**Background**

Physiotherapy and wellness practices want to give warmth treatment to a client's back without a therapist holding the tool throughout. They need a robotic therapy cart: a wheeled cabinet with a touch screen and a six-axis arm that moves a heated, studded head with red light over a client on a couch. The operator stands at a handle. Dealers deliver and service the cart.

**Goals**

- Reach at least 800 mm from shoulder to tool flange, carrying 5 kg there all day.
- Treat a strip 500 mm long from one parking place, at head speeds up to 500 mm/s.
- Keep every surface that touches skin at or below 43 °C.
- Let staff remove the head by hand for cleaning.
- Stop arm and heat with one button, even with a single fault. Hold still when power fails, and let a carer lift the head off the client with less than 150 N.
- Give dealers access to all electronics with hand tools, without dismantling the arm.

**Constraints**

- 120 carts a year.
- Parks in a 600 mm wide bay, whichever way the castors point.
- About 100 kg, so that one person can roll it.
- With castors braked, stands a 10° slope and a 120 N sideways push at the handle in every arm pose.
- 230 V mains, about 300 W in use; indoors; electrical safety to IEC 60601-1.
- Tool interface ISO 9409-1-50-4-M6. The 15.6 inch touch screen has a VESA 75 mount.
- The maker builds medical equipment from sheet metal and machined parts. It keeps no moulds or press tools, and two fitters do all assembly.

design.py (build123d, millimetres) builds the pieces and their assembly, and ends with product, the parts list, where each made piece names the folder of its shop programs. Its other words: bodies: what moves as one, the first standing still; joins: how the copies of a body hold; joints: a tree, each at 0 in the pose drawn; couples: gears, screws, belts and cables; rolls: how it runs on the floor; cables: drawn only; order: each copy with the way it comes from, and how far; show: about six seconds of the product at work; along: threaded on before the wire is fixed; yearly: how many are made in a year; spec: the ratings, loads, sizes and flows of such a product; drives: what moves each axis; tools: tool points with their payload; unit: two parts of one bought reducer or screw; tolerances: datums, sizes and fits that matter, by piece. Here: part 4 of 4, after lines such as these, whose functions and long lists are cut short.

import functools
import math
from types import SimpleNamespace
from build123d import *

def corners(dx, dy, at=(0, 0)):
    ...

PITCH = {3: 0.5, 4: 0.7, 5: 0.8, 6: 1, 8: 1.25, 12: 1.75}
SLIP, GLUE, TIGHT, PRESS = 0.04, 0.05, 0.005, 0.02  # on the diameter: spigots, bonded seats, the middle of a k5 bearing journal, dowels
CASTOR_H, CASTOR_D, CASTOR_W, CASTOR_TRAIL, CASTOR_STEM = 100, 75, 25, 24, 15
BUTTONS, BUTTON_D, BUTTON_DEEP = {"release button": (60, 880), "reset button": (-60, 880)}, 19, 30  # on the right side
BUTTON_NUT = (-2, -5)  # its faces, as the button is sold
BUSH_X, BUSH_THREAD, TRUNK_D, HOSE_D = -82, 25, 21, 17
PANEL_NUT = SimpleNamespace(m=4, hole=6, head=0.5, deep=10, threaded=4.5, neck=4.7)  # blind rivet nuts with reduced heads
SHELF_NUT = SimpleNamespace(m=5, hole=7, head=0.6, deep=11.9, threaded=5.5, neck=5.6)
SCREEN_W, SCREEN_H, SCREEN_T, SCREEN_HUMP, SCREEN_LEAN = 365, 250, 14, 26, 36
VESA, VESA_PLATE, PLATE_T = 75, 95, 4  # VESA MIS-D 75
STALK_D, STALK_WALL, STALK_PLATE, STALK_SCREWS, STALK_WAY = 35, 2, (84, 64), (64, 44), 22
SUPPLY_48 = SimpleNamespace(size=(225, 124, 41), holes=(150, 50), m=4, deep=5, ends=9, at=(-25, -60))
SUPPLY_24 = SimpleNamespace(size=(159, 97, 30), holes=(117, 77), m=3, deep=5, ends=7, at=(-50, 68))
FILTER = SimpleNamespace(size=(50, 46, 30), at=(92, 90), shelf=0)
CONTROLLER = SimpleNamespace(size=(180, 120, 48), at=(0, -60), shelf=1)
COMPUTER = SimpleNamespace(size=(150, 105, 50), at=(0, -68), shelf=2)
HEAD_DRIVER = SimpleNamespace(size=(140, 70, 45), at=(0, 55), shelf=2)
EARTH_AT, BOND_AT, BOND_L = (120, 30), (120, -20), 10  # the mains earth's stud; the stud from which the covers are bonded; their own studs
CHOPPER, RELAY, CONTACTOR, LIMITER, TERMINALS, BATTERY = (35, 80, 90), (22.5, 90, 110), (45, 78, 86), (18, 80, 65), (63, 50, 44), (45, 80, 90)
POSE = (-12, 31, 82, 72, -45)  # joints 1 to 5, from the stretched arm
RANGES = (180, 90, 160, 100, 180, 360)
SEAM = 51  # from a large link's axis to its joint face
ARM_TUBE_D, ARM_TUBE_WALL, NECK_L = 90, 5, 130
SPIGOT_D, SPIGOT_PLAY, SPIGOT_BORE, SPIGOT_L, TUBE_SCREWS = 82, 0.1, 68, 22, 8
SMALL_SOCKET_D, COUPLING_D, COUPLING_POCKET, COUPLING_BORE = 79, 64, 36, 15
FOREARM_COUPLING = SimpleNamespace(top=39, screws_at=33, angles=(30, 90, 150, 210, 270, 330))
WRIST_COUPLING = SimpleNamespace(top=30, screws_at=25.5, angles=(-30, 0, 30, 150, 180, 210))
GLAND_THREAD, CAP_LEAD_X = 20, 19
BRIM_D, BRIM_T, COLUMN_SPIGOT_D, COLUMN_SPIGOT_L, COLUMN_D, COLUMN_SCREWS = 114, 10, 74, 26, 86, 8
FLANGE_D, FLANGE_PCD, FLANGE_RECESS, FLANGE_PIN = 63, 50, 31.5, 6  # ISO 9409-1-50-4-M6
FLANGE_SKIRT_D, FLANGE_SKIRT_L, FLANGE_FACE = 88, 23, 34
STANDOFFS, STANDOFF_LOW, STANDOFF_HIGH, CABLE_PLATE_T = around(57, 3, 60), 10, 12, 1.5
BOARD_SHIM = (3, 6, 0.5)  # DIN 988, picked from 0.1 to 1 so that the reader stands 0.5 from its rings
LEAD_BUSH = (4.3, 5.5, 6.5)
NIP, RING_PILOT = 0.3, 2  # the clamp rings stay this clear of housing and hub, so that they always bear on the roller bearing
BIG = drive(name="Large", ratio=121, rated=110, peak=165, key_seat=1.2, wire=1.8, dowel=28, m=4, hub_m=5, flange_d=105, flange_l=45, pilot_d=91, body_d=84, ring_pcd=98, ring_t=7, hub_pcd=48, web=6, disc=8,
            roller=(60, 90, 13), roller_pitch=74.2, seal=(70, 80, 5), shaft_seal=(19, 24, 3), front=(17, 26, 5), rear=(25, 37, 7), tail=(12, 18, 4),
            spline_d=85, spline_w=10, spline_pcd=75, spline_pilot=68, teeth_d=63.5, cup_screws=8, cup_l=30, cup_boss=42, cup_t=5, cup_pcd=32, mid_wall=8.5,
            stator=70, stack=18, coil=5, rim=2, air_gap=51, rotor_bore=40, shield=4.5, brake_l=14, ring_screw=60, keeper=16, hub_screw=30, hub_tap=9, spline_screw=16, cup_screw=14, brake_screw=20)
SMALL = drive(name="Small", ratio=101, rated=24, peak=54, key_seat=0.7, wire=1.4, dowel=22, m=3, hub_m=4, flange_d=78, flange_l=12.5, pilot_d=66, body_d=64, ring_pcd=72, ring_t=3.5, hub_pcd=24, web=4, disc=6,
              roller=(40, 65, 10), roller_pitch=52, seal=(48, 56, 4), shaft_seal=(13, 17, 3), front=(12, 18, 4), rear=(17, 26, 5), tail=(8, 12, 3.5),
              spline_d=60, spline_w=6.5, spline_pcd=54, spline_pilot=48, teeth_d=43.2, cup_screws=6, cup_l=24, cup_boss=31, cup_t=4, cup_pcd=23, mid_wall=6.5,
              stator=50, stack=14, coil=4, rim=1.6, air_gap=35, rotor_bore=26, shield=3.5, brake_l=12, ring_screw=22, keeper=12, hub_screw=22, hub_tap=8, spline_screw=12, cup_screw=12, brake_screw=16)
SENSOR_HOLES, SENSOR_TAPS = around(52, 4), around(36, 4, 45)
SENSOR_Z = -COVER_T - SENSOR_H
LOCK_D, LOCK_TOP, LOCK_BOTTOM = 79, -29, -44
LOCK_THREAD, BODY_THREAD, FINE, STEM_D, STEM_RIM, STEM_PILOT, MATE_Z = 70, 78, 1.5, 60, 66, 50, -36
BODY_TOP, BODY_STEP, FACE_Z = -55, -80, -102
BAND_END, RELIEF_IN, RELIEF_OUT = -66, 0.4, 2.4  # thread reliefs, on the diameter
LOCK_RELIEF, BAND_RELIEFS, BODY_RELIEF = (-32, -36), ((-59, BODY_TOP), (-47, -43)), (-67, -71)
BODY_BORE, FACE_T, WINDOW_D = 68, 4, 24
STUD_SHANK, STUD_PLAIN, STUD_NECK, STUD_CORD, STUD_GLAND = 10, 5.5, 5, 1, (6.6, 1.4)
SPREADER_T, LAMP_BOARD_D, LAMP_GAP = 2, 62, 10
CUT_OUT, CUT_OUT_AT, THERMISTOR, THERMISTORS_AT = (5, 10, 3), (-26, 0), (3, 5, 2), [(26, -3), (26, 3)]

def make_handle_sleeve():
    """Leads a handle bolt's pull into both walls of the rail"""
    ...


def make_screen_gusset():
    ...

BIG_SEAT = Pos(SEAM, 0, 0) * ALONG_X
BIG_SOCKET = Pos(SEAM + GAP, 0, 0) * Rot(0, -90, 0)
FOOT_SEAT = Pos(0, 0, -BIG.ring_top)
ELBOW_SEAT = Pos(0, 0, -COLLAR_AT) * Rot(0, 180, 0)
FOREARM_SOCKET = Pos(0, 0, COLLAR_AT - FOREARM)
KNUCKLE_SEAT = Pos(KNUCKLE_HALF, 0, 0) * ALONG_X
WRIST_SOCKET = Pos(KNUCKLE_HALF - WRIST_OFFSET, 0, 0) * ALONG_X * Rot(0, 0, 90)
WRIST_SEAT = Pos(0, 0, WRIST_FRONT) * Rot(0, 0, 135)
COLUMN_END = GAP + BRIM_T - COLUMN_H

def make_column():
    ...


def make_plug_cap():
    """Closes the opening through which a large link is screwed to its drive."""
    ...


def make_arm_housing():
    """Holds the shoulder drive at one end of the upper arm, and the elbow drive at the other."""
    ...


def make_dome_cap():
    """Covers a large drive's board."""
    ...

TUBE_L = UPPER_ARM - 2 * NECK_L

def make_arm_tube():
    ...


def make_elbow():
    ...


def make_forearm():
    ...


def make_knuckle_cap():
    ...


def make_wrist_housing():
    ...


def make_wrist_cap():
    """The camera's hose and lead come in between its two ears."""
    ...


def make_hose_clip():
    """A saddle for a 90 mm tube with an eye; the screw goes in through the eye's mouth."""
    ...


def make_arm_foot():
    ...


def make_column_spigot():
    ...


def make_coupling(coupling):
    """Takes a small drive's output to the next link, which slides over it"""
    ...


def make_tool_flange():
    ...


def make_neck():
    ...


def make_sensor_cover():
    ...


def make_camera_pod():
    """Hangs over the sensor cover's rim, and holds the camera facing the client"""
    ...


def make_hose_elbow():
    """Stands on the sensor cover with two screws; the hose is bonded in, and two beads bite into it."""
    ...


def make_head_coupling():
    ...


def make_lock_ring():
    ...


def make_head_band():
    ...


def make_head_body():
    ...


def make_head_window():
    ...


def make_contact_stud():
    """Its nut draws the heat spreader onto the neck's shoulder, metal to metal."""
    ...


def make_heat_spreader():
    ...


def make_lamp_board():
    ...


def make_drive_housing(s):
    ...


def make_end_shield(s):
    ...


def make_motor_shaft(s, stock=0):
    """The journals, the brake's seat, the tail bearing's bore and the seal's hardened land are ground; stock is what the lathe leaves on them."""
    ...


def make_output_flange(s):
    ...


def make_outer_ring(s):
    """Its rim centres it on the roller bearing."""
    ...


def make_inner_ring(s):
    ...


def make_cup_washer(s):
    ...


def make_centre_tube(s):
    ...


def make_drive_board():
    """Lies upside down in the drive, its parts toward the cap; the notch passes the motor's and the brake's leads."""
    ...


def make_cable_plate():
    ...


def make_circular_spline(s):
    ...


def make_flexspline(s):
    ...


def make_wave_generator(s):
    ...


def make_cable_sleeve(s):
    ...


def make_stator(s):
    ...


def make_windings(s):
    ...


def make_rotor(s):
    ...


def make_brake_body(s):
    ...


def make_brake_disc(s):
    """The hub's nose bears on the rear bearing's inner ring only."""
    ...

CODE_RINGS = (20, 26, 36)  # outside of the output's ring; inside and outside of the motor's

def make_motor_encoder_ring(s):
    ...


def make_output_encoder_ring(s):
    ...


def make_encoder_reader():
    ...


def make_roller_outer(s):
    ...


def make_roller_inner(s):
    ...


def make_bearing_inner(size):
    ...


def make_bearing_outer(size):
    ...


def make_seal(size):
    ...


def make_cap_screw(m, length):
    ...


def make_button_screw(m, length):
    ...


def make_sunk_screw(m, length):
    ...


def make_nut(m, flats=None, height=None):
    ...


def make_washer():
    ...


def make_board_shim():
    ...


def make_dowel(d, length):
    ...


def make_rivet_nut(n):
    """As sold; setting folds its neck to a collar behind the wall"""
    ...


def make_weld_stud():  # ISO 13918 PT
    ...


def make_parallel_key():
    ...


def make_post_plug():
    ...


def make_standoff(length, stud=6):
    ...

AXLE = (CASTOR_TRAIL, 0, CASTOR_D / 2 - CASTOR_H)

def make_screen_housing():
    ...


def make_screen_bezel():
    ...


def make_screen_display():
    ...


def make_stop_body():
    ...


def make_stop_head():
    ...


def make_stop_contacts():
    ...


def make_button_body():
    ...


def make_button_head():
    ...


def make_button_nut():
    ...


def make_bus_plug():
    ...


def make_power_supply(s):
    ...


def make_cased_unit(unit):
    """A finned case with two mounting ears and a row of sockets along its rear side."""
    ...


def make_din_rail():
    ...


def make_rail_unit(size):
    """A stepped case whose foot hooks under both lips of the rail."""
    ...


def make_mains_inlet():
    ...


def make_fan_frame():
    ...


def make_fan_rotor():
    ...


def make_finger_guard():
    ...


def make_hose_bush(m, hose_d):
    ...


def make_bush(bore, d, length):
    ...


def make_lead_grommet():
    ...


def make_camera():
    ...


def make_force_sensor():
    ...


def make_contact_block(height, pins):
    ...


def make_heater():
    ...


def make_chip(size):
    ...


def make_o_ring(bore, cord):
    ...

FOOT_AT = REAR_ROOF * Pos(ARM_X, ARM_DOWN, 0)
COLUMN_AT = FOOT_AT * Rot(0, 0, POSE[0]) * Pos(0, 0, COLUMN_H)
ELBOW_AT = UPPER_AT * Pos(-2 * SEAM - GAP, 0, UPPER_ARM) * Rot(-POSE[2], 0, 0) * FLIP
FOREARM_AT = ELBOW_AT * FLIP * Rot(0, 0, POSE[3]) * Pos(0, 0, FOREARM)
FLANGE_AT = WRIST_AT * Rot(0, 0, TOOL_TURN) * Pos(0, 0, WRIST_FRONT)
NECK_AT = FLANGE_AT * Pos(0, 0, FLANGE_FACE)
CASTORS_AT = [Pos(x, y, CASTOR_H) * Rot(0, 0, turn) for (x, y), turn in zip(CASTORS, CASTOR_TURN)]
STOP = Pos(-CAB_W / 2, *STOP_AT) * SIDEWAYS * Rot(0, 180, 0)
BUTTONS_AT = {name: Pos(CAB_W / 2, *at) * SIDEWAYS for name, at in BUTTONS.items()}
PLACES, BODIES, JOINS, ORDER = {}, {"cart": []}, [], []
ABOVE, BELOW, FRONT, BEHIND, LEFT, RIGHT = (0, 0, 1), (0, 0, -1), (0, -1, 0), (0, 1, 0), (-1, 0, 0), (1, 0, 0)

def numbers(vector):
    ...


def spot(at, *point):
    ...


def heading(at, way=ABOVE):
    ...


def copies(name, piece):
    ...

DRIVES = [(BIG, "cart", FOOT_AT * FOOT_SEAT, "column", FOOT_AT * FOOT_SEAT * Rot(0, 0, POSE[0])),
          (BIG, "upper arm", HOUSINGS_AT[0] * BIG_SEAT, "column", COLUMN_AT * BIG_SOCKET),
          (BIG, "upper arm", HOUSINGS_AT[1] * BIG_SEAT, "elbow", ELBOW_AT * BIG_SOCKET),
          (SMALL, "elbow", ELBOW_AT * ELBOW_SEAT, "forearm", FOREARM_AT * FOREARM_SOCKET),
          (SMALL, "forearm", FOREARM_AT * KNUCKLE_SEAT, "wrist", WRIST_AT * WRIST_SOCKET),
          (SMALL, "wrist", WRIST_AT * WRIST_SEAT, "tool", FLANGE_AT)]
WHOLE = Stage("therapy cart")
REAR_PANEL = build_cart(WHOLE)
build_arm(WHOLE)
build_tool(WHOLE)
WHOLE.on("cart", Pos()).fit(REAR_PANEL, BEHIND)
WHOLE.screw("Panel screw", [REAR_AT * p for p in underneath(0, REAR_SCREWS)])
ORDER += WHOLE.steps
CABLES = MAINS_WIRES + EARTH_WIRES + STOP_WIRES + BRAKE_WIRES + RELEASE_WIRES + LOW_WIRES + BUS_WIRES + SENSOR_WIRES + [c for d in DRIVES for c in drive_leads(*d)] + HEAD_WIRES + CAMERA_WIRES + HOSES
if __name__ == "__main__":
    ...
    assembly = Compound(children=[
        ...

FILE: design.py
        *copies("Screen gusset", make_screen_gusset()),  # Screen gusset
        *copies("Handle sleeve", make_handle_sleeve()),  # Handle sleeve
        *copies("Screen housing", make_screen_housing()),  # Screen housing
        *copies("Screen bezel", make_screen_bezel()),  # Screen bezel
        *copies("Screen display", make_screen_display()),  # Screen display
        *copies("Stop button body", make_stop_body()),  # Stop button body
        *copies("Stop button head", make_stop_head()),  # Stop button head
        *copies("Stop button nut", make_nut(22, 27, 6)),  # Stop button nut
        *copies("Stop button contacts", make_stop_contacts()),  # Stop button contacts
        *copies("Push button body", make_button_body()),  # Push button body
        *copies("Push button head", make_button_head()),  # Push button head
        *copies("Push button nut", make_button_nut()),  # Push button nut
        *copies("Hose bush", make_hose_bush(BUSH_THREAD, TRUNK_D)),  # Hose bush
        *copies("Bush nut", make_nut(BUSH_THREAD, 30, 5)),  # Bush nut
        *copies("Hose gland", make_hose_bush(GLAND_THREAD, HOSE_D)),  # Hose gland
        *copies("Gland nut", make_nut(GLAND_THREAD, 24, 5)),  # Gland nut
        *copies("Power supply 48 V", make_power_supply(SUPPLY_48)),  # Power supply 48 V
        *copies("Power supply 24 V", make_power_supply(SUPPLY_24)),  # Power supply 24 V
        *copies("Mains filter", make_cased_unit(FILTER)),  # Mains filter
        *copies("Motion controller", make_cased_unit(CONTROLLER)),  # Motion controller
        *copies("Computer", make_cased_unit(COMPUTER)),  # Computer
        *copies("Head driver", make_cased_unit(HEAD_DRIVER)),  # Head driver
        *copies("Brake chopper", make_rail_unit(CHOPPER)),  # Brake chopper
        *copies("Safety relay", make_rail_unit(RELAY)),  # Safety relay
        *copies("Contactor", make_rail_unit(CONTACTOR)),  # Contactor
        *copies("Inrush limiter", make_rail_unit(LIMITER)),  # Inrush limiter
        *copies("Release battery", make_rail_unit(BATTERY)),  # Release battery
        *copies("Terminal block", make_rail_unit(TERMINALS)),  # Terminal block
        *copies("DIN rail", make_din_rail()),  # DIN rail
        *copies("Mains inlet", make_mains_inlet()),  # Mains inlet
        *copies("Fan frame", make_fan_frame()),  # Fan frame
        *copies("Fan rotor", make_fan_rotor()),  # Fan rotor
        *copies("Arm foot", make_arm_foot()),  # Arm foot
        *copies("Column spigot", make_column_spigot()),  # Column spigot
        *copies("Column", make_column()),  # Column
        *copies("Plug cap", make_plug_cap()),  # Plug cap
        *copies("Arm housing", make_arm_housing()),  # Arm housing
        *copies("Dome cap", make_dome_cap()),  # Dome cap
        *copies("Arm tube", make_arm_tube()),  # Arm tube
        *copies("Elbow", make_elbow()),  # Elbow
        *copies("Forearm", make_forearm()),  # Forearm
        *copies("Knuckle cap", make_knuckle_cap()),  # Knuckle cap
        *copies("Wrist housing", make_wrist_housing()),  # Wrist housing
        *copies("Wrist cap", make_wrist_cap()),  # Wrist cap
        *copies("Tool flange", make_tool_flange()),  # Tool flange
        *copies("Hose clip", make_hose_clip()),  # Hose clip
        *copies("Camera", make_camera()),  # Camera
        *copies("Camera pod", make_camera_pod()),  # Camera pod
        *copies("Lead grommet", make_lead_grommet()),  # Lead grommet
        *copies("Forearm coupling", make_coupling(FOREARM_COUPLING)),  # Forearm coupling
        *copies("Wrist coupling", make_coupling(WRIST_COUPLING)),  # Wrist coupling
        *copies("Large drive housing", make_drive_housing(BIG)),  # Large drive housing
        *copies("Large end shield", make_end_shield(BIG)),  # Large end shield
        *copies("Large motor shaft", make_motor_shaft(BIG)),  # Large motor shaft
        *copies("Large output flange", make_output_flange(BIG)),  # Large output flange
        *copies("Large outer clamp ring", make_outer_ring(BIG)),  # Large outer clamp ring
        *copies("Large inner clamp ring", make_inner_ring(BIG)),  # Large inner clamp ring
        *copies("Large cup washer", make_cup_washer(BIG)),  # Large cup washer
        *copies("Large cup pin", make_dowel(BIG.m, 2 * BIG.cup_t)),  # Large cup pin
        *copies("Large centre tube", make_centre_tube(BIG)),  # Large centre tube
        *copies("Large circular spline", make_circular_spline(BIG)),  # Large circular spline
        *copies("Large flexspline", make_flexspline(BIG)),  # Large flexspline
        *copies("Large wave generator", make_wave_generator(BIG)),  # Large wave generator
        *copies("Large motor stator", make_stator(BIG)),  # Large motor stator
        *copies("Large motor windings", make_windings(BIG)),  # Large motor windings
        *copies("Large motor rotor", make_rotor(BIG)),  # Large motor rotor
        *copies("Large brake body", make_brake_body(BIG)),  # Large brake body
        *copies("Large brake disc", make_brake_disc(BIG)),  # Large brake disc
        *copies("Large motor encoder ring", make_motor_encoder_ring(BIG)),  # Large motor encoder ring
        *copies("Large output encoder ring", make_output_encoder_ring(BIG)),  # Large output encoder ring
        *copies("Large roller bearing outer", make_roller_outer(BIG)),  # Large roller bearing outer
        *copies("Large roller bearing inner", make_roller_inner(BIG)),  # Large roller bearing inner
        *copies("Large cable sleeve", make_cable_sleeve(BIG)),  # Large cable sleeve
        *copies("Large front bearing inner", make_bearing_inner(BIG.front)),  # Large front bearing inner
        *copies("Large front bearing outer", make_bearing_outer(BIG.front)),  # Large front bearing outer
        *copies("Large rear bearing inner", make_bearing_inner(BIG.rear)),  # Large rear bearing inner
        *copies("Large rear bearing outer", make_bearing_outer(BIG.rear)),  # Large rear bearing outer
        *copies("Large tail bearing inner", make_bearing_inner(BIG.tail)),  # Large tail bearing inner
        *copies("Large tail bearing outer", make_bearing_outer(BIG.tail)),  # Large tail bearing outer
        *copies("Large shaft seal", make_seal(BIG.shaft_seal)),  # Large shaft seal
        *copies("Large output seal", make_seal(BIG.seal)),  # Large output seal
        *copies("Small drive housing", make_drive_housing(SMALL)),  # Small drive housing
        *copies("Small end shield", make_end_shield(SMALL)),  # Small end shield
        *copies("Small motor shaft", make_motor_shaft(SMALL)),  # Small motor shaft
        *copies("Small output flange", make_output_flange(SMALL)),  # Small output flange
        *copies("Small outer clamp ring", make_outer_ring(SMALL)),  # Small outer clamp ring
        *copies("Small inner clamp ring", make_inner_ring(SMALL)),  # Small inner clamp ring
        *copies("Small cup washer", make_cup_washer(SMALL)),  # Small cup washer
        *copies("Small cup pin", make_dowel(SMALL.m, 2 * SMALL.cup_t)),  # Small cup pin
        *copies("Small centre tube", make_centre_tube(SMALL)),  # Small centre tube
        *copies("Small circular spline", make_circular_spline(SMALL)),  # Small circular spline
        *copies("Small flexspline", make_flexspline(SMALL)),  # Small flexspline
        *copies("Small wave generator", make_wave_generator(SMALL)),  # Small wave generator
        *copies("Small motor stator", make_stator(SMALL)),  # Small motor stator
        *copies("Small motor windings", make_windings(SMALL)),  # Small motor windings
        *copies("Small motor rotor", make_rotor(SMALL)),  # Small motor rotor
        *copies("Small brake body", make_brake_body(SMALL)),  # Small brake body
        *copies("Small brake disc", make_brake_disc(SMALL)),  # Small brake disc
        *copies("Small motor encoder ring", make_motor_encoder_ring(SMALL)),  # Small motor encoder ring
        *copies("Small output encoder ring", make_output_encoder_ring(SMALL)),  # Small output encoder ring
        *copies("Small roller bearing outer", make_roller_outer(SMALL)),  # Small roller bearing outer
        *copies("Small roller bearing inner", make_roller_inner(SMALL)),  # Small roller bearing inner
        *copies("Small cable sleeve", make_cable_sleeve(SMALL)),  # Small cable sleeve
        *copies("Small front bearing inner", make_bearing_inner(SMALL.front)),  # Small front bearing inner
        *copies("Small front bearing outer", make_bearing_outer(SMALL.front)),  # Small front bearing outer
        *copies("Small rear bearing inner", make_bearing_inner(SMALL.rear)),  # Small rear bearing inner
        *copies("Small rear bearing outer", make_bearing_outer(SMALL.rear)),  # Small rear bearing outer
        *copies("Small tail bearing inner", make_bearing_inner(SMALL.tail)),  # Small tail bearing inner
        *copies("Small tail bearing outer", make_bearing_outer(SMALL.tail)),  # Small tail bearing outer
        *copies("Small shaft seal", make_seal(SMALL.shaft_seal)),  # Small shaft seal
        *copies("Small output seal", make_seal(SMALL.seal)),  # Small output seal
        *copies("Drive board", make_drive_board()),  # Drive board
        *copies("Encoder reader", make_encoder_reader()),  # Encoder reader
        *copies("Cable plate", make_cable_plate()),  # Cable plate
        *copies("Board shim", make_board_shim()),  # Board shim
        *copies("Bus plug", make_bus_plug()),  # Bus plug
        *copies("Neck", make_neck()),  # Neck
        *copies("Sensor cover", make_sensor_cover()),  # Sensor cover
        *copies("Force sensor", make_force_sensor()),  # Force sensor
        *copies("Hose elbow", make_hose_elbow()),  # Hose elbow
        *copies("Head coupling", make_head_coupling()),  # Head coupling
        *copies("Lock ring", make_lock_ring()),  # Lock ring
        *copies("Head band", make_head_band()),  # Head band
        *copies("Head body", make_head_body()),  # Head body
        *copies("Head window", make_head_window()),  # Head window
        *copies("Contact stud", make_contact_stud()),  # Contact stud
        *copies("Heat spreader", make_heat_spreader()),  # Heat spreader
        *copies("Heater", make_heater()),  # Heater
        *copies("Lamp board", make_lamp_board()),  # Lamp board
        *copies("Contact pins", make_contact_block(5, 1.5)),  # Contact pins
        *copies("Contact pads", make_contact_block(2.8, 0.2)),  # Contact pads
        *copies("Thermal cut-out", make_chip(CUT_OUT)),  # Thermal cut-out
        *copies("Thermistor", make_chip(THERMISTOR)),  # Thermistor
        *copies("Lamp standoff", make_standoff(LAMP_GAP, 0)),  # Lamp standoff
        *copies("Standoff M3x10", make_standoff(STANDOFF_LOW)),  # Standoff M3x10
        *copies("Standoff M3x12", make_standoff(STANDOFF_HIGH)),  # Standoff M3x12
        *copies("Earth stud", make_cap_screw(5, 16)),  # Earth stud
        *copies("Panel screw", make_button_screw(4, 16)),  # Panel screw
        *copies("Collar screw", make_button_screw(4, 5)),  # Collar screw
        *copies("Rivet nut M4", make_rivet_nut(PANEL_NUT)),  # Rivet nut M4
        *copies("Rivet nut M5", make_rivet_nut(SHELF_NUT)),  # Rivet nut M5
        *copies("Post plug", make_post_plug()),  # Post plug
        *copies("Earth weld stud", make_weld_stud()),  # Earth weld stud
        *copies("Parallel key", make_parallel_key()),  # Parallel key
        *copies("Stud seal", make_o_ring(STUD_NECK, STUD_CORD)),  # Stud seal
        *copies("Window seal", make_o_ring(WINDOW_D, 1.5)),  # Window seal
        *copies("Washer M8", make_washer()),  # Washer M8
        *copies("Finger guard", make_finger_guard()),  # Finger guard
        *copies("Cable bush", make_bush(16, STALK_WAY, PLATE_T)),  # Cable bush
        *copies("Lead bush", make_bush(*LEAD_BUSH)),  # Lead bush
        *copies("Toothed washer", make_bush(5.3, 10, 1)),  # Toothed washer
        *copies("Button screw M3x6", make_button_screw(3, 6)),  # Button screw M3x6
        *copies("Button screw M3x8", make_button_screw(3, 8)),  # Button screw M3x8
        *copies("Button screw M4x10", make_button_screw(4, 10)),  # Button screw M4x10
        *copies("Button screw M4x6", make_button_screw(4, 6)),  # Button screw M4x6
        *copies("Button screw M4x8", make_button_screw(4, 8)),  # Button screw M4x8
        *copies("Button screw M5x14", make_button_screw(5, 14)),  # Button screw M5x14
        *copies("Cap screw M3x10", make_cap_screw(3, 10)),  # Cap screw M3x10
        *copies("Cap screw M3x12", make_cap_screw(3, 12)),  # Cap screw M3x12
        *copies("Cap screw M3x16", make_cap_screw(3, 16)),  # Cap screw M3x16
        *copies("Cap screw M3x20", make_cap_screw(3, 20)),  # Cap screw M3x20
        *copies("Cap screw M3x22", make_cap_screw(3, 22)),  # Cap screw M3x22
        *copies("Cap screw M4x12", make_cap_screw(4, 12)),  # Cap screw M4x12
        *copies("Cap screw M4x16", make_cap_screw(4, 16)),  # Cap screw M4x16
        *copies("Cap screw M4x22", make_cap_screw(4, 22)),  # Cap screw M4x22
        *copies("Cap screw M4x60", make_cap_screw(4, 60)),  # Cap screw M4x60
        *copies("Cap screw M5x14", make_cap_screw(5, 14)),  # Cap screw M5x14
        *copies("Cap screw M5x30", make_cap_screw(5, 30)),  # Cap screw M5x30
        *copies("Cap screw M6x20", make_cap_screw(6, 20)),  # Cap screw M6x20
        *copies("Cap screw M8x16", make_cap_screw(8, 16)),  # Cap screw M8x16
        *copies("Cap screw M8x25", make_cap_screw(8, 25)),  # Cap screw M8x25
        *copies("Cap screw M8x50", make_cap_screw(8, 50)),  # Cap screw M8x50
        *copies("Cap screw M8x110", make_cap_screw(8, 110)),  # Cap screw M8x110
        *copies("Dowel 3x8", make_dowel(3, 8)),  # Dowel 3x8
        *copies("Dowel 4x22", make_dowel(4, 22)),  # Dowel 4x22
        *copies("Dowel 5x28", make_dowel(5, 28)),  # Dowel 5x28
        *copies("Dowel 6x12", make_dowel(6, 12)),  # Dowel 6x12
        *copies("Dowel 6x20", make_dowel(6, 20)),  # Dowel 6x20
        *copies("Nut M3", make_nut(3)),  # Nut M3
        *copies("Nut M4", make_nut(4)),  # Nut M4
        *copies("Nut M5", make_nut(5)),  # Nut M5
        *copies("Sunk screw M4x10", make_sunk_screw(4, 10)),  # Sunk screw M4x10
        *copies("Sunk screw M4x12", make_sunk_screw(4, 12)),  # Sunk screw M4x12
        *copies("Sunk screw M4x20", make_sunk_screw(4, 20)),  # Sunk screw M4x20
        *copies("Sunk screw M5x12", make_sunk_screw(5, 12)),  # Sunk screw M5x12
    ])


def made(material, finish, names, **more):
    return {name: {"folder": name.lower().replace(" ", "_"), "material": material, "finish": finish, **more} for name in names.split(", ")}


def bought(what, material, finish, grams, *threads):
    return {"bought": what, "material": material, "finish": finish, "grams": grams, **({"threads": list(threads)} if threads else {})}


def thread(male, d, z0, z1, at=(0, 0), pitch=None):
    return {"male": male, "d": d, "pitch": pitch or PITCH[d], "from": [*at, z0], "to": [*at, z1]}


def drive_pieces(s, reducer, motor, brake, roller, bearings, grams):
    weights = iter(grams)
    parts = {"circular spline": (reducer, "cast iron", "grey steel"), "flexspline": (reducer, "alloy steel", "bright steel"), "wave generator": (reducer, "bearing steel", "bright steel"),
             "motor stator": (motor, "laminated silicon steel", "steel"), "motor windings": (motor, "copper, potted", "copper"), "motor rotor": (motor, "steel ring with neodymium magnets", "nickel"),
             "brake body": (brake, "steel", "blackened steel"), "brake disc": (brake, "steel", "steel"), "roller bearing outer": (roller, "bearing steel", "bright steel"), "roller bearing inner": (roller, "bearing steel", "bright steel"),
             "motor encoder ring": (f"magnetic encoder ring {CODE_RINGS[2]}, bore {s.rear[0] - 1}, 17 bit", "steel", "blackened steel"),
             "output encoder ring": (f"absolute magnetic encoder ring {CODE_RINGS[0]}, bore {s.tail[0]}, 18 bit", "steel", "blackened steel"),
             "shaft seal": ("rotary shaft seal {} x {} x {}, nbr".format(*s.shaft_seal), "rubber NBR", "black rubber"), "output seal": ("rotary shaft seal {} x {} x {}, nbr".format(*s.seal), "rubber NBR", "black rubber"),
             "cup pin": (f"hardened dowel pin {s.m} m6 x {2 * s.cup_t}, steel, ISO 8734", "hardened steel, 60 HRC", "ground steel"),
             "cable sleeve": (f"protective sleeving {s.tail[0] - 2} x 0.4", "silicone", "white plastic")}
    pieces = {f"{s.name} {name}": bought(*words, next(weights)) for name, words in parts.items()}
    pieces[s.name + " brake body"]["threads"] = [thread(False, 3, s.brake_z, s.brake_z + 7, at) for at in STANDOFFS]
    for seat, what in zip(("front", "rear", "tail"), bearings):
        pieces |= {f"{s.name} {seat} bearing {side}": {"bought": what, "material": "bearing steel", "finish": "bright steel"} for side in ("inner", "outer")}
    for material, finish, names in ((ALLOY, "aluminium", ("drive housing", "end shield")), ("aluminium 7075-T6", "aluminium", ("output flange", "inner clamp ring")),
                                    ("steel C45", "steel", ("motor shaft",)), ("alloy steel 42CrMo4", "blackened steel", ("outer clamp ring",)), (STAINLESS, "stainless steel", ("centre tube", "cup washer"))):
        pieces |= made(material, finish, ", ".join(f"{s.name} {name}" for name in names))
    return pieces


def drive_tolerances(s):
    """A drive's seats and registers, and the faces that clamp its roller bearing or set its encoders' gap, each from its piece's seating face and register."""
    def seats(datums, fits, faces=(), lips=()):
        return {"general": "ISO 2768-mK", "datums": [[d / 2, 0, z] for d, z in datums],
                "features": [{"at": [0, -d / 2, z], "size": size, "ra": ra, **({} if (d, z) in datums else {"position": 0.03})} for some, ra in ((fits, 0.8), (lips, 0.4)) for d, z, size in some]
                + [{"at": [0, -d / 2, z], "place": 0.04} for d, z in faces]}

    roller, front, rear, shield = s.roller_z + 3, s.front_z + 2, s.shield_z + 2, (s.stator + GLUE, s.end_z + 1)
    rim, spigot, tube = (s.roller[1] + SLIP, s.flange_l - 1), (s.roller[0] - SLIP, s.flange_l - 1), (s.tail[0], s.tail_z + 2)
    shaft = seats([(s.rear[0] + 1.3, s.shield_z + s.rear[2]), (s.rear[0] + TIGHT, rear)],
                  [(s.rear[0] + TIGHT, rear, "js5"), (s.front[0] + TIGHT, front, "js5"), (s.rear[0] - 1, s.brake_z, "h6"), (s.rotor_bore - GLUE, s.stack_top, "h7")],
                  [(s.tail[1] - 0.7, s.tail_z + s.tail[2]), (s.tail[1] + 2, s.tail_z)], [(s.shaft_seal[0], s.cup_z - 1, "h8")])
    shaft["features"].append({"at": [0, -s.tail[1] / 2, s.tail_z + 2], "size": "H6", "ra": 0.8, "position": 0.01})  # the tail bearing centres the output's encoder ring
    return {f"{s.name} drive housing": seats([(s.flange_d - 2, 0), (s.roller[1], roller)],
                                             [(s.roller[1], roller, "H6"), (s.cup_boss, s.cup_z + 1, "H6"), (*shield, "H6"), (s.pilot_d - 2 * SLIP, -4, "h7"), (s.shaft_seal[1], s.cup_z - 2, "H8")],
                                             [(s.roller[1] - 2, s.roller_z), (s.ring_pcd, s.rim_z)]),
            f"{s.name} output flange": seats([(s.roller[0] + 4, s.roller_z), (s.roller[0], roller)],
                                             [(s.roller[0], roller, "h6"), (s.front[1], front, "H6"), (s.spline_pilot, s.spline_top + 1.5, "H6"), (s.tail[0] + GLUE, s.hub_top - 3, "H7")], [(s.roller[0] - 3, s.hub_top)]),
            f"{s.name} outer clamp ring": seats([(s.roller[1] - 3, s.flange_l), rim], [(*rim, "H8"), (s.seal[1], s.ring_top - 2, "H8")], [(s.ring_pcd, s.flange_l - RING_PILOT)]),
            f"{s.name} inner clamp ring": seats([(s.roller[0] + 3, s.flange_l), spigot], [(*spigot, "h8"), (s.seal[0] - SLIP, s.link_z, "h7")], [(s.roller[0] - 3, s.hub_top + NIP)]),
            f"{s.name} end shield": seats([(s.body_d - 2, s.end_z), shield], [(*shield, "h6"), (s.rear[1], rear, "H6")], [(s.rear[1] - 1.5, s.shield_z + s.rear[2]), (s.body_d - 4, s.shield_z)]),
            f"{s.name} centre tube": seats([(s.tail[0] - 1, s.hub_top), tube], [(*tube, "h6")]),
            f"{s.name} motor shaft": shaft}

def link_tolerances():
    """The bores that take a drive's pilot or its output, and the spigots between the links: a frame, a diameter, a level and a class."""
    def pilot(s, at):
        return at, s.pilot_d, -4, "H7"

    def recess(s, at=Pos()):
        return at, s.seal[0], s.link_z + 1, "H7"

    def coupling(at=None):
        return (at, COUPLING_D, SMALL.link_z + 2, "H7") if at else (Pos(), COUPLING_D - SLIP, SMALL.link_z + 2, "h7")

    fits = {"Arm foot": [pilot(BIG, FOOT_SEAT)],
            "Column spigot": [recess(BIG), (Pos(), COLUMN_SPIGOT_D - SLIP, BIG.link_z + BRIM_T + 5, "h7")],
            "Column": [recess(BIG, BIG_SOCKET), (Pos(), COLUMN_SPIGOT_D, COLUMN_END + 5, "H7")],
            "Arm housing": [pilot(BIG, BIG_SEAT), (Pos(), SPIGOT_D - SPIGOT_PLAY, -NECK_L - 5, "h8")],
            "Arm tube": [(Pos(), SPIGOT_D, z, "H8") for z in (5, TUBE_L - 5)],
            "Elbow": [recess(BIG, BIG_SOCKET), pilot(SMALL, ELBOW_SEAT)],
            "Forearm coupling": [recess(SMALL), coupling()],
            "Forearm": [coupling(FOREARM_SOCKET), pilot(SMALL, KNUCKLE_SEAT)],
            "Wrist coupling": [recess(SMALL), coupling()],
            "Wrist housing": [coupling(WRIST_SOCKET), pilot(SMALL, WRIST_SEAT)],
            "Tool flange": [recess(SMALL), (Pos(), FLANGE_RECESS, FLANGE_FACE - 2, "H7")],
            "Neck": [(Pos(), FLANGE_RECESS - SLIP, -1, "h7")]}
    return {name: {"general": "ISO 2768-mK", "features": [{"at": numbers(spot(at, 0, d / 2, z)), "size": size} for at, d, z, size in some]} for name, some in fits.items()}


def hinge(name, on, moves, at, axis=ABOVE, **more):
    return {"name": name, "type": "hinge", "on": on, "moves": moves, "at": numbers(at.position), "axis": numbers(heading(at, axis)), **more}


def of_drive(k, name):
    return f"{DRIVES[k][0].name} {name}-{k % 3 + 1}"


MILD, ALLOY, STAINLESS, WHITE = "mild steel S235", "aluminium 6061-T6", "stainless steel 304", "white paint"
CASTOR, FAN = "swivel castor 75 x 25, offset 24, short stem M12 x 15, brake, 60 kg", "axial fan 120 x 120 x 25, 24 V, 135 m3/h"
STOP_BUTTON, MONITOR = "emergency stop button 22 mm, low 30 mm head, twist release, 2 NC", "touch screen monitor 15.6 inch, USB-C, 10 W, VESA 75"
PUSH_BUTTON = "panel push button 19 mm, momentary, flush, 5 A"
STANDARDS = {"Cap screw": "ISO4762", "Button screw": "ISO7380", "Sunk screw": "ISO10642", "Nut": "ISO4032", "Washer": "ISO7089", "Dowel": "ISO2338"}
LINKS = ("cart", "column", "upper arm", "elbow", "forearm", "wrist", "tool")
AXES = {"base": (FOOT_AT, ABOVE), "shoulder": (COLUMN_AT * Pos(SEAM, 0, 0), LEFT), "elbow": (ELBOW_AT * Pos(SEAM, 0, 0), LEFT), "forearm roll": (FOREARM_AT * FOREARM_SOCKET, ABOVE),
        "wrist pitch": (FOREARM_AT * KNUCKLE_SEAT, ABOVE), "tool roll": (FLANGE_AT, ABOVE)}
STROKES = [((20, -12, 9, 0, 20, 15), 0.8), ((21, -2, 3, 0, 18, 8), 0.4), ((4, 3, -6, -25, -16, -13), 0.7), ((-3, 13, -16, -75, -27, -67), 0.8),
           ((-7, 12, -5, -105, -3, -89), 0.8), ((-8, 15, -25, -50, -37, -43), 0.9), ((5, 9, -24, -25, -20, 2), 0.7), ((0, 0, 0, 0, 0, 0), 0.6)]

product = {
    "name": "Robotic therapy arm cart",
    "yearly": 120,
    "pieces": {
        **made(MILD, WHITE, "Base plate, Base skirt, Castor boss, Screen stalk, Screen plate, Stalk plate"),
        **made(MILD, "grey paint", "Ballast plate, Sole plate, Left post, Right post, Rear post, Side rail, Cross rail, Gusset, Mounting plate, Screen bridge, Screen gusset, Handle sleeve"),
        **made("steel DC01", WHITE, "Left skin, Right skin, Front roof, Ridge, Rear roof, Front panel, Rear panel"),
        **made("galvanised steel DX51D", "zinc steel", "Shelf"),
        **made(STAINLESS, "stainless steel", "Handle, Handle plug"),
        **made("aluminium A356", WHITE, "Column, Arm housing, Elbow, Forearm, Wrist housing"),
        **made("aluminium A356", "polished aluminium", "Neck"),
        **made(ALLOY, WHITE, "Arm foot, Column spigot, Arm tube, Sensor cover"),
        **made(ALLOY, "aluminium", "Forearm coupling, Wrist coupling, Tool flange, Head coupling"),
        **made("aluminium 5052-H32", "aluminium", "Heat spreader, Hood shim, Bridge shim"),
        **made("foam", "white plastic", "Panel gasket"),
        **made("PA12", "white plastic", "Plug cap, Dome cap, Knuckle cap, Wrist cap, Hose clip, Hose elbow, Camera pod"),
        **made("acetal (POM)", "black plastic", "Cable plate"),
        **made("FR4", "green", "Drive board, Lamp board"),
        # Ring and band are anodised gold
        **made(ALLOY, "brass", "Lock ring", threads=[thread(False, LOCK_THREAD, LOCK_BOTTOM, LOCK_RELIEF[1], pitch=FINE)]),
        **made(ALLOY, "brass", "Head band", threads=[thread(True, LOCK_THREAD, MATE_Z, BAND_RELIEFS[1][1], pitch=FINE), thread(True, BODY_THREAD, BAND_END, BAND_RELIEFS[0][0], pitch=FINE)]),
        **made("PC", "white plastic", "Head body", threads=[thread(False, BODY_THREAD, BODY_TOP, BODY_RELIEF[0], pitch=FINE)]),
        **made("PC", "clear", "Head window"),
        **made(ALLOY, "polished aluminium", "Contact stud", threads=[thread(True, 3, STUD_SHANK, STUD_PLAIN)]),
        # Gear sets and brakes are ordered with bores, bosses and keyways for the hollow shafts; the ball bearings are the sealed kind
        **drive_pieces(BIG, "strain wave reducer, large-bore high-torque cup set 25, 120 to 1, 87 N m at 2000 rpm, 140 N m mean, 217 N m peak", "frameless torque motor 70 x 18, bore 40, 1.25 N m, 48 V",
                       "spring-applied hollow-shaft brake 1.3 N m, 48 V, 6 W", "crossed roller bearing 60 x 90 x 13, split outer ring, 24.3 kN", ("BEARING 6803", "BEARING 6805", "ball bearing 6701, 12 x 18 x 4"),
                       (210, 84, 126, 161, 110, 113, 330, 46, 173, 127, 22, 4, 1, 7, 0.99, 2)),
        **drive_pieces(SMALL, "strain wave reducer, large-bore cup set 17, 100 to 1, 24 N m", "frameless torque motor 50 x 14, bore 26, 0.42 N m, 48 V", "spring-applied hollow-shaft brake 0.5 N m, 48 V, 4 W",
                       "crossed roller bearing 40 x 65 x 10, split outer ring, 10.6 kN", ("ball bearing 6701, 12 x 18 x 4", "BEARING 6803", "ball bearing MR128, 8 x 12 x 3.5"), (75, 30, 45, 69, 43, 49, 165, 25, 93, 67, 28, 5, 0.5, 3, 0.44, 1)),
        "Encoder reader": bought("twin magnetic encoder read head, 3.3 V, SPI", "FR4", "black plastic", 0.4),
        "Board shim": bought("shim ring {} x {} x {}, steel, DIN 988".format(*BOARD_SHIM), "steel", "bright steel", 0.08),
        "Castor head": bought(CASTOR, "zinc steel", "dark grey paint", 69, thread(True, 12, 0, CASTOR_STEM)),
        "Castor fork": bought(CASTOR, "zinc steel", "dark grey paint", 156),
        "Castor wheel": bought(CASTOR, "rubber", "dark grey plastic", 101),
        "Screen housing": bought(MONITOR, "aluminium", WHITE, 1300, *[thread(False, 4, -SCREEN_HUMP, 8 - SCREEN_HUMP, at) for at in corners(VESA, VESA)]),
        "Screen bezel": bought(MONITOR, "PC", "black plastic", 160),
        "Screen display": bought(MONITOR, "glass", "#3c1024 plastic", 450),
        "Stop button body": bought(STOP_BUTTON, "PA6", "black plastic", 14, thread(True, 22, -13, -0.5, pitch=1.5)),
        "Stop button head": bought(STOP_BUTTON, "PA6", "red plastic", 9),
        "Stop button nut": bought(STOP_BUTTON, "PA6", "grey plastic", 4, thread(False, 22, 0, 6, pitch=1.5)),
        "Stop button contacts": bought(STOP_BUTTON, "PA6", "grey plastic", 28),
        "Push button body": bought(PUSH_BUTTON, STAINLESS, "stainless steel", 21.6, thread(True, BUTTON_D, 0, -16, pitch=1)),
        "Push button head": bought(PUSH_BUTTON, STAINLESS, "stainless steel", 3.6),
        "Push button nut": bought(PUSH_BUTTON, "nickel brass", "nickel", 4.2, thread(False, BUTTON_D, *BUTTON_NUT, pitch=1)),
        "Hose bush": bought("conduit gland 21, M25 x 1.5", "brass", "nickel", 30, thread(True, BUSH_THREAD, -9, 0, pitch=1.5)),
        "Bush nut": bought("gland lock nut M25 x 1.5", "brass", "nickel", 15, thread(False, BUSH_THREAD, 0, 5, pitch=1.5)),
        "Hose gland": bought("conduit gland 17, M20 x 1.5", "PA6", "white plastic", 8, thread(True, GLAND_THREAD, -9, 0, pitch=1.5)),
        "Gland nut": bought("gland lock nut M20 x 1.5", "PA6", "white plastic", 2, thread(False, GLAND_THREAD, 0, 5, pitch=1.5)),
        "Foot gasket": bought("self-adhesive EPDM foam sealing strip 7 x 15, 495 long", "foam", "grey rubber", 7),
        "Lead grommet": bought("rubber grommet 8, bore 3.6", "rubber", "black rubber", 1),
        "Power supply 48 V": bought("enclosed medical power supply, 230 V in, 48 V 12.5 A 600 W, 25 A for 5 s", "aluminium", "aluminium", 980, *[thread(False, 4, 0, SUPPLY_48.deep + 0.5, at) for at in corners(*SUPPLY_48.holes)]),
        "Power supply 24 V": bought("enclosed medical power supply, 230 V in, 24 V 6.5 A 150 W", "aluminium", "aluminium", 480, *[thread(False, 3, 0, SUPPLY_24.deep + 0.5, at) for at in corners(*SUPPLY_24.holes)]),
        "Mains filter": bought("medical mains filter 250 V 10 A", "steel", "nickel", 120),
        "Mains inlet": bought("IEC appliance inlet with switch and fuse T 6.3 A, C14, snap-in, 1.5 mm", "PA6", "black plastic", 28),
        "Motion controller": bought("six-axis motion controller, CAN FD, 24 V 15 W", "aluminium", "dark grey paint", 850),
        "Computer": bought("fanless box computer, 24 V 45 W", "aluminium", "black paint", 900),
        "Head driver": bought("heater thermostat and lamp controller with a separate latching temperature limiter for both, self-tested at each start, 24 V 40 W", "aluminium", "aluminium", 350),
        "DIN rail": bought("top hat rail 35 x 7.5, 285 long", "steel", "zinc steel", 97),
        "Safety relay": bought("two-channel safety relay 24 V, with feedback loop, monitored reset and rail clip", "PA6", "yellow plastic", 190),
        "Contactor": bought("DC contactor, 3 poles and mirror contact, 48 V 25 A, coil 24 V, with rail clip", "PA6", "grey plastic", 480),
        "Inrush limiter": bought("DC inrush current limiter 48 V 25 A, with rail clip", "PA6", "grey plastic", 110),
        "Release battery": bought("NiMH buffer module 7 Wh, charged from 24 V, fused output 48 V 0.5 A, with rail clip", "PA6", "grey plastic", 360),
        "Bus plug": bought("keyed in-line plug and socket, 60 V, 2 poles 15 A lasting and 30 A peak, 4 signal poles 2 A", "PA6", "yellow plastic", 4),
        "Brake chopper": bought("shunt regulator for a 48 V bus, on at 52 V, with resistor, 25 W lasting and 700 W peak, with rail clip", "aluminium", "aluminium", 250),
        "Terminal block": bought("fused distribution terminal block, 18 ways, 30 A, with rail clip", "PA6", "grey plastic", 105),
        "Fan frame": bought(FAN, "PBT-GF30", "black plastic", 101.5),
        "Fan rotor": bought(FAN, "PBT-GF30", "dark grey plastic", 70),
        "Finger guard": bought("finger guard 120, with push pins", "PA6", "black plastic", 14),
        "Cable bush": bought("open grommet 22, bore 16", "rubber", "black rubber", 1),
        "Lead bush": bought("sleeve grommet 5.5, bore 4.3", "rubber", "black rubber", 0.1),
        "Toothed washer": bought("toothed lock washer DIN 6798 A 5.3", "spring steel", "zinc steel", 0.3),
        "Camera": bought("stereo camera module, USB, 5 V 1 W, with CAN trigger", "ABS", "black plastic", 5),  # it looks along the head; both sockets are on its back
        "Force sensor": bought("six-axis force and torque sensor 200 N, 12 to 48 V, CAN", "aluminium", "aluminium", 190, *[thread(False, 4, SENSOR_Z, SENSOR_Z + 8, at) for at in SENSOR_TAPS]),
        "Contact pins": bought("spring pin connector with key lug, 6 poles, 3 A", "PBT-GF30", "black plastic", 4),  # drawn at its working height, pressed in by 1 mm
        "Contact pads": bought("target pad connector with key lug, 6 poles, 3 A", "PBT-GF30", "black plastic", 2),
        "Heater": bought("ring heater foil 45 x 26, 24 V 10 W", "polyimide", "orange plastic", 2),
        "Thermal cut-out": bought("bimetal thermal cut-out 45 C, 2 A", "PBT-GF30", "white plastic", 0.5),
        "Thermistor": bought("NTC thermistor 10 k", "PBT-GF30", "black plastic", 0.1),
        "Window seal": {"bought": "ORING 24x1.5"},
        "Stud seal": {"bought": "ORING 5x1"},
        "Lamp standoff": bought("hexagon standoff M3 x 10, 5.5 across flats, brass", "brass", "brass", 1.8, thread(False, 3, 0, LAMP_GAP)),
        **{f"Standoff M3x{n}": bought(f"brass hexagon pillar M3 x {n}, stud 6, tapped 7 deep", "brass", "brass", 0.22 * n, thread(True, 3, -0.75, -6), thread(False, 3, n, n - 7)) for n in (STANDOFF_LOW, STANDOFF_HIGH)},
        "Earth stud": {"bought": "ISO4762 M5x16", "finish": "zinc steel"},
        "Earth weld stud": bought("weld stud M5 x 10, ISO 13918 PT, steel 4.8, copper plated", MILD, "copper", 1.37, thread(True, 5, 2, BOND_L)),
        **{f"Rivet nut M{n.m}": bought(f"blind rivet nut M{n.m}, reduced head, sheet 0.5-3, steel", "zinc steel", "zinc steel", grams, thread(False, n.m, n.threaded - n.deep, -n.deep)) for n, grams in ((PANEL_NUT, 1.1), (SHELF_NUT, 1.64))},
        "Post plug": bought("tube end plug or cap, plug for tube 30 x 30 x 1-2.5", "polyethylene", "black plastic", 4.9),
        "Parallel key": bought("parallel key DIN6885 A 2 x 2 x 8, steel C45", "steel C45", "bright steel", 0.24),
        "Panel screw": {"bought": "ISO7380 M4x16", "finish": "blackened steel"},
        "Collar screw": {"bought": "ISO7380 M4x5", "finish": "blackened steel"},
        **{name: {"bought": name.replace(kind, standard), **({"finish": WHITE} if kind == "Sunk screw" else {})} for name in PLACES for kind, standard in STANDARDS.items() if name.startswith(kind)},
    },
    "bodies": BODIES,
    # The screws of arm, drives, castors and fans go in with thread lock, which also seals the tapped holes that lead out of a gear's grease
    "joins": JOINS,
    # The ranges are the controller's; it also keeps the arm off the cabinet and the hoses from winding up. The castors' brakes are drawn released, as part of the forks
    "joints": [
        *[hinge(name, LINKS[k], LINKS[k + 1], *AXES[name], range=[-RANGES[k] - angle, RANGES[k] - angle]) for k, (name, angle) in enumerate(zip(AXES, (*POSE, 0)))],
        *[hinge(name + " rotor", DRIVES[k][1], f"rotor {k + 1}", *AXES[name]) for k, name in enumerate(AXES)],
        *[hinge(f"swivel {k}", "cart", f"fork {k}", at) for k, at in enumerate(CASTORS_AT, 1)],
        *[hinge(f"wheel {k}", f"fork {k}", f"wheel {k}", at * Pos(AXLE), BEHIND) for k, at in enumerate(CASTORS_AT, 1)],
        *[hinge(f"fan {k}", "cart", f"fan {k}", at) for k, at in enumerate(PLACES["Fan frame"], 1)],
        hinge("stop button", "cart", "stop button", STOP, BELOW, range=[0, 4]) | {"type": "slide"},
        *[hinge(name, "cart", name, at, BELOW, range=[0, 2.5]) | {"type": "slide"} for name, at in BUTTONS_AT.items()],
    ],
    "couples": [{"follows": name + " rotor", "drive": name, "ratio": DRIVES[k][0].ratio * (-1 if name == "shoulder" else 1), "unit": True,  # the shoulder's drive rides on the link that it moves
                 "between": [of_drive(k, "wave generator"), of_drive(k, "flexspline" if name == "shoulder" else "circular spline")]} for k, name in enumerate(AXES)],
    # Stretched level with 5 kg, the shoulder holds 118 N m: over its motor's lasting torque, so for minutes only; treating asks 66 at most
    # The speed is the top speed under a light load; at its motor's full torque a large drive gives 115 degrees a second
    "drives": [{"joint": name, "by": [of_drive(k, "motor stator"), of_drive(k, "motor rotor")], "rated": DRIVES[k][0].rated, "peak": DRIVES[k][0].peak, "speed": 180, "brake": True} for k, name in enumerate(AXES)],
    # The payload includes the neck, the sensor and the head
    "tools": [{"on": "Tool flange-1", "at": numbers(NECK_AT.position), "payload_kg": 5}],
    # Stretched square to the side, where the base turns at 60 degrees a second at most, it stands 10 degrees with its own head and 6.5 with 5 kg.
    # In a wide stroke a side push of over 120 N at the elbow or 135 N at the screen's top tips it, so both bear the sign ISO 7010 P017, no pushing, which is left off
    "rolls": {"along": [0, 1, 0], "wheels": [[f"wheel {k}", f"Castor wheel-{k}"] for k in range(1, 5)]},
    # 230 V, 4 A: inlet with switch and fuse > filter > both supplies. Earth has its own stud on the lowest shelf; from the second one a wire goes to base, frame, hood and each panel.
    #   Arm and handle are earthed by their bolts, on faces that are masked from the coat.
    # 48 V, 12.5 A, and 25 A for 5 s: large supply > two contactors > inrush limiter > terminals with the brake chopper > slow fuse, 15 A > bus from board to board through the centre tubes.
    #   The bus: red and black, AWG 16 in PTFE, and in the purple lead the CAN pair, the brakes' feed and the release core. Each board has two soldered tails, tied to its cable plate, and neighbours meet in a keyed plug.
    #   The controller holds the six drives' draw to 12 A, and 24 A for 5 s; wires, plugs and the boards' planes bear 15 A without a pause.
    #   Each drive board feeds its motor (three leads; large 9.8 A, 15 A for a peak; small 4.4 A and 10 A), switches its brake (two leads, 0.13 A), and reads both encoder rings by the head on its back.
    #   The sixth board gives the force sensor its 12 V (orange, black) and CAN.
    # 48 V, 0.63 A for the six brakes: large supply > the contactors' third poles > fuse, 1 A > a core of its own > a diode and the coil on each board.
    #   No capacitor and no motor can feed this core, so either contactor closes every brake, whatever the boards do.
    # 24 V, 6.5 A: small supply > fused terminals > motion controller (0.6 A), computer (1.9 A), safety relay with both coils (0.4 A), two fans (0.16 A each), release battery (0.1 A),
    #   and by the contactors' second poles the head driver (1.7 A).
    #   Stop button, two channels (yellow lead) > safety relay > a coil for each channel: drives and head lose their power and the brakes close. The relay reports to the controller (grey lead).
    #   It closes again only by the reset button, whose loop (white) runs through both contactors' mirror contacts.
    #   Release battery > release button, while it is held > release core > the shoulder's and the elbow's brakes (0.25 A): without mains, a hand under the wrist lifts the head straight up, with 120 N.
    #   The same core shorts both motors, so that an arm that is let go sinks at 10 degrees a second at most; it does nothing while the boards run.
    #   Head driver > hose > contact pins > lamp board > cut-out and heater. One thermistor holds the studs at 37 to 39 C, the other trips the limiter of heater and lamps at 41, and the cut-out opens at 45.
    # 5 V, USB: computer > screen (through the stalk) and camera (second hose, last centre tube, neck; the black lead brings its trigger from the fifth board); Ethernet (blue) > motion controller > CAN, ended in the controller and the force sensor.
    # Leads end at the mouths of their sockets, and a pair at one of its two terminals; small plugs, ring lugs, ties and the hoses' Y-piece aren't drawn
    # The tails are threaded as the arm grows, and their crimped contacts are clicked into their plugs afterwards; the four signal cores are drawn as one lead
    "cables": CABLES,
    "order": ORDER,
    # Each flexspline is screwed into its bare housing, the pin holes are reamed through both, and the two stay a pair
    "tolerances": drive_tolerances(BIG) | drive_tolerances(SMALL) | link_tolerances() | {"together": [[f"{s.name} drive housing", f"{s.name} flexspline"] for s in (BIG, SMALL)]},
    "show": [{"light": True, "seconds": 0.4}, *[{"move": dict(zip(AXES, angles)), "seconds": seconds} for angles, seconds in STROKES]],
    "spec": {"grams": 100000, "volts": 230, "watts": 300, "hot": {"Heater-1": 43}, "mates": [["Tool flange-1", f"PCD {FLANGE_PCD}"], ["Screen plate-1", f"VESA {VESA}"]]},
}
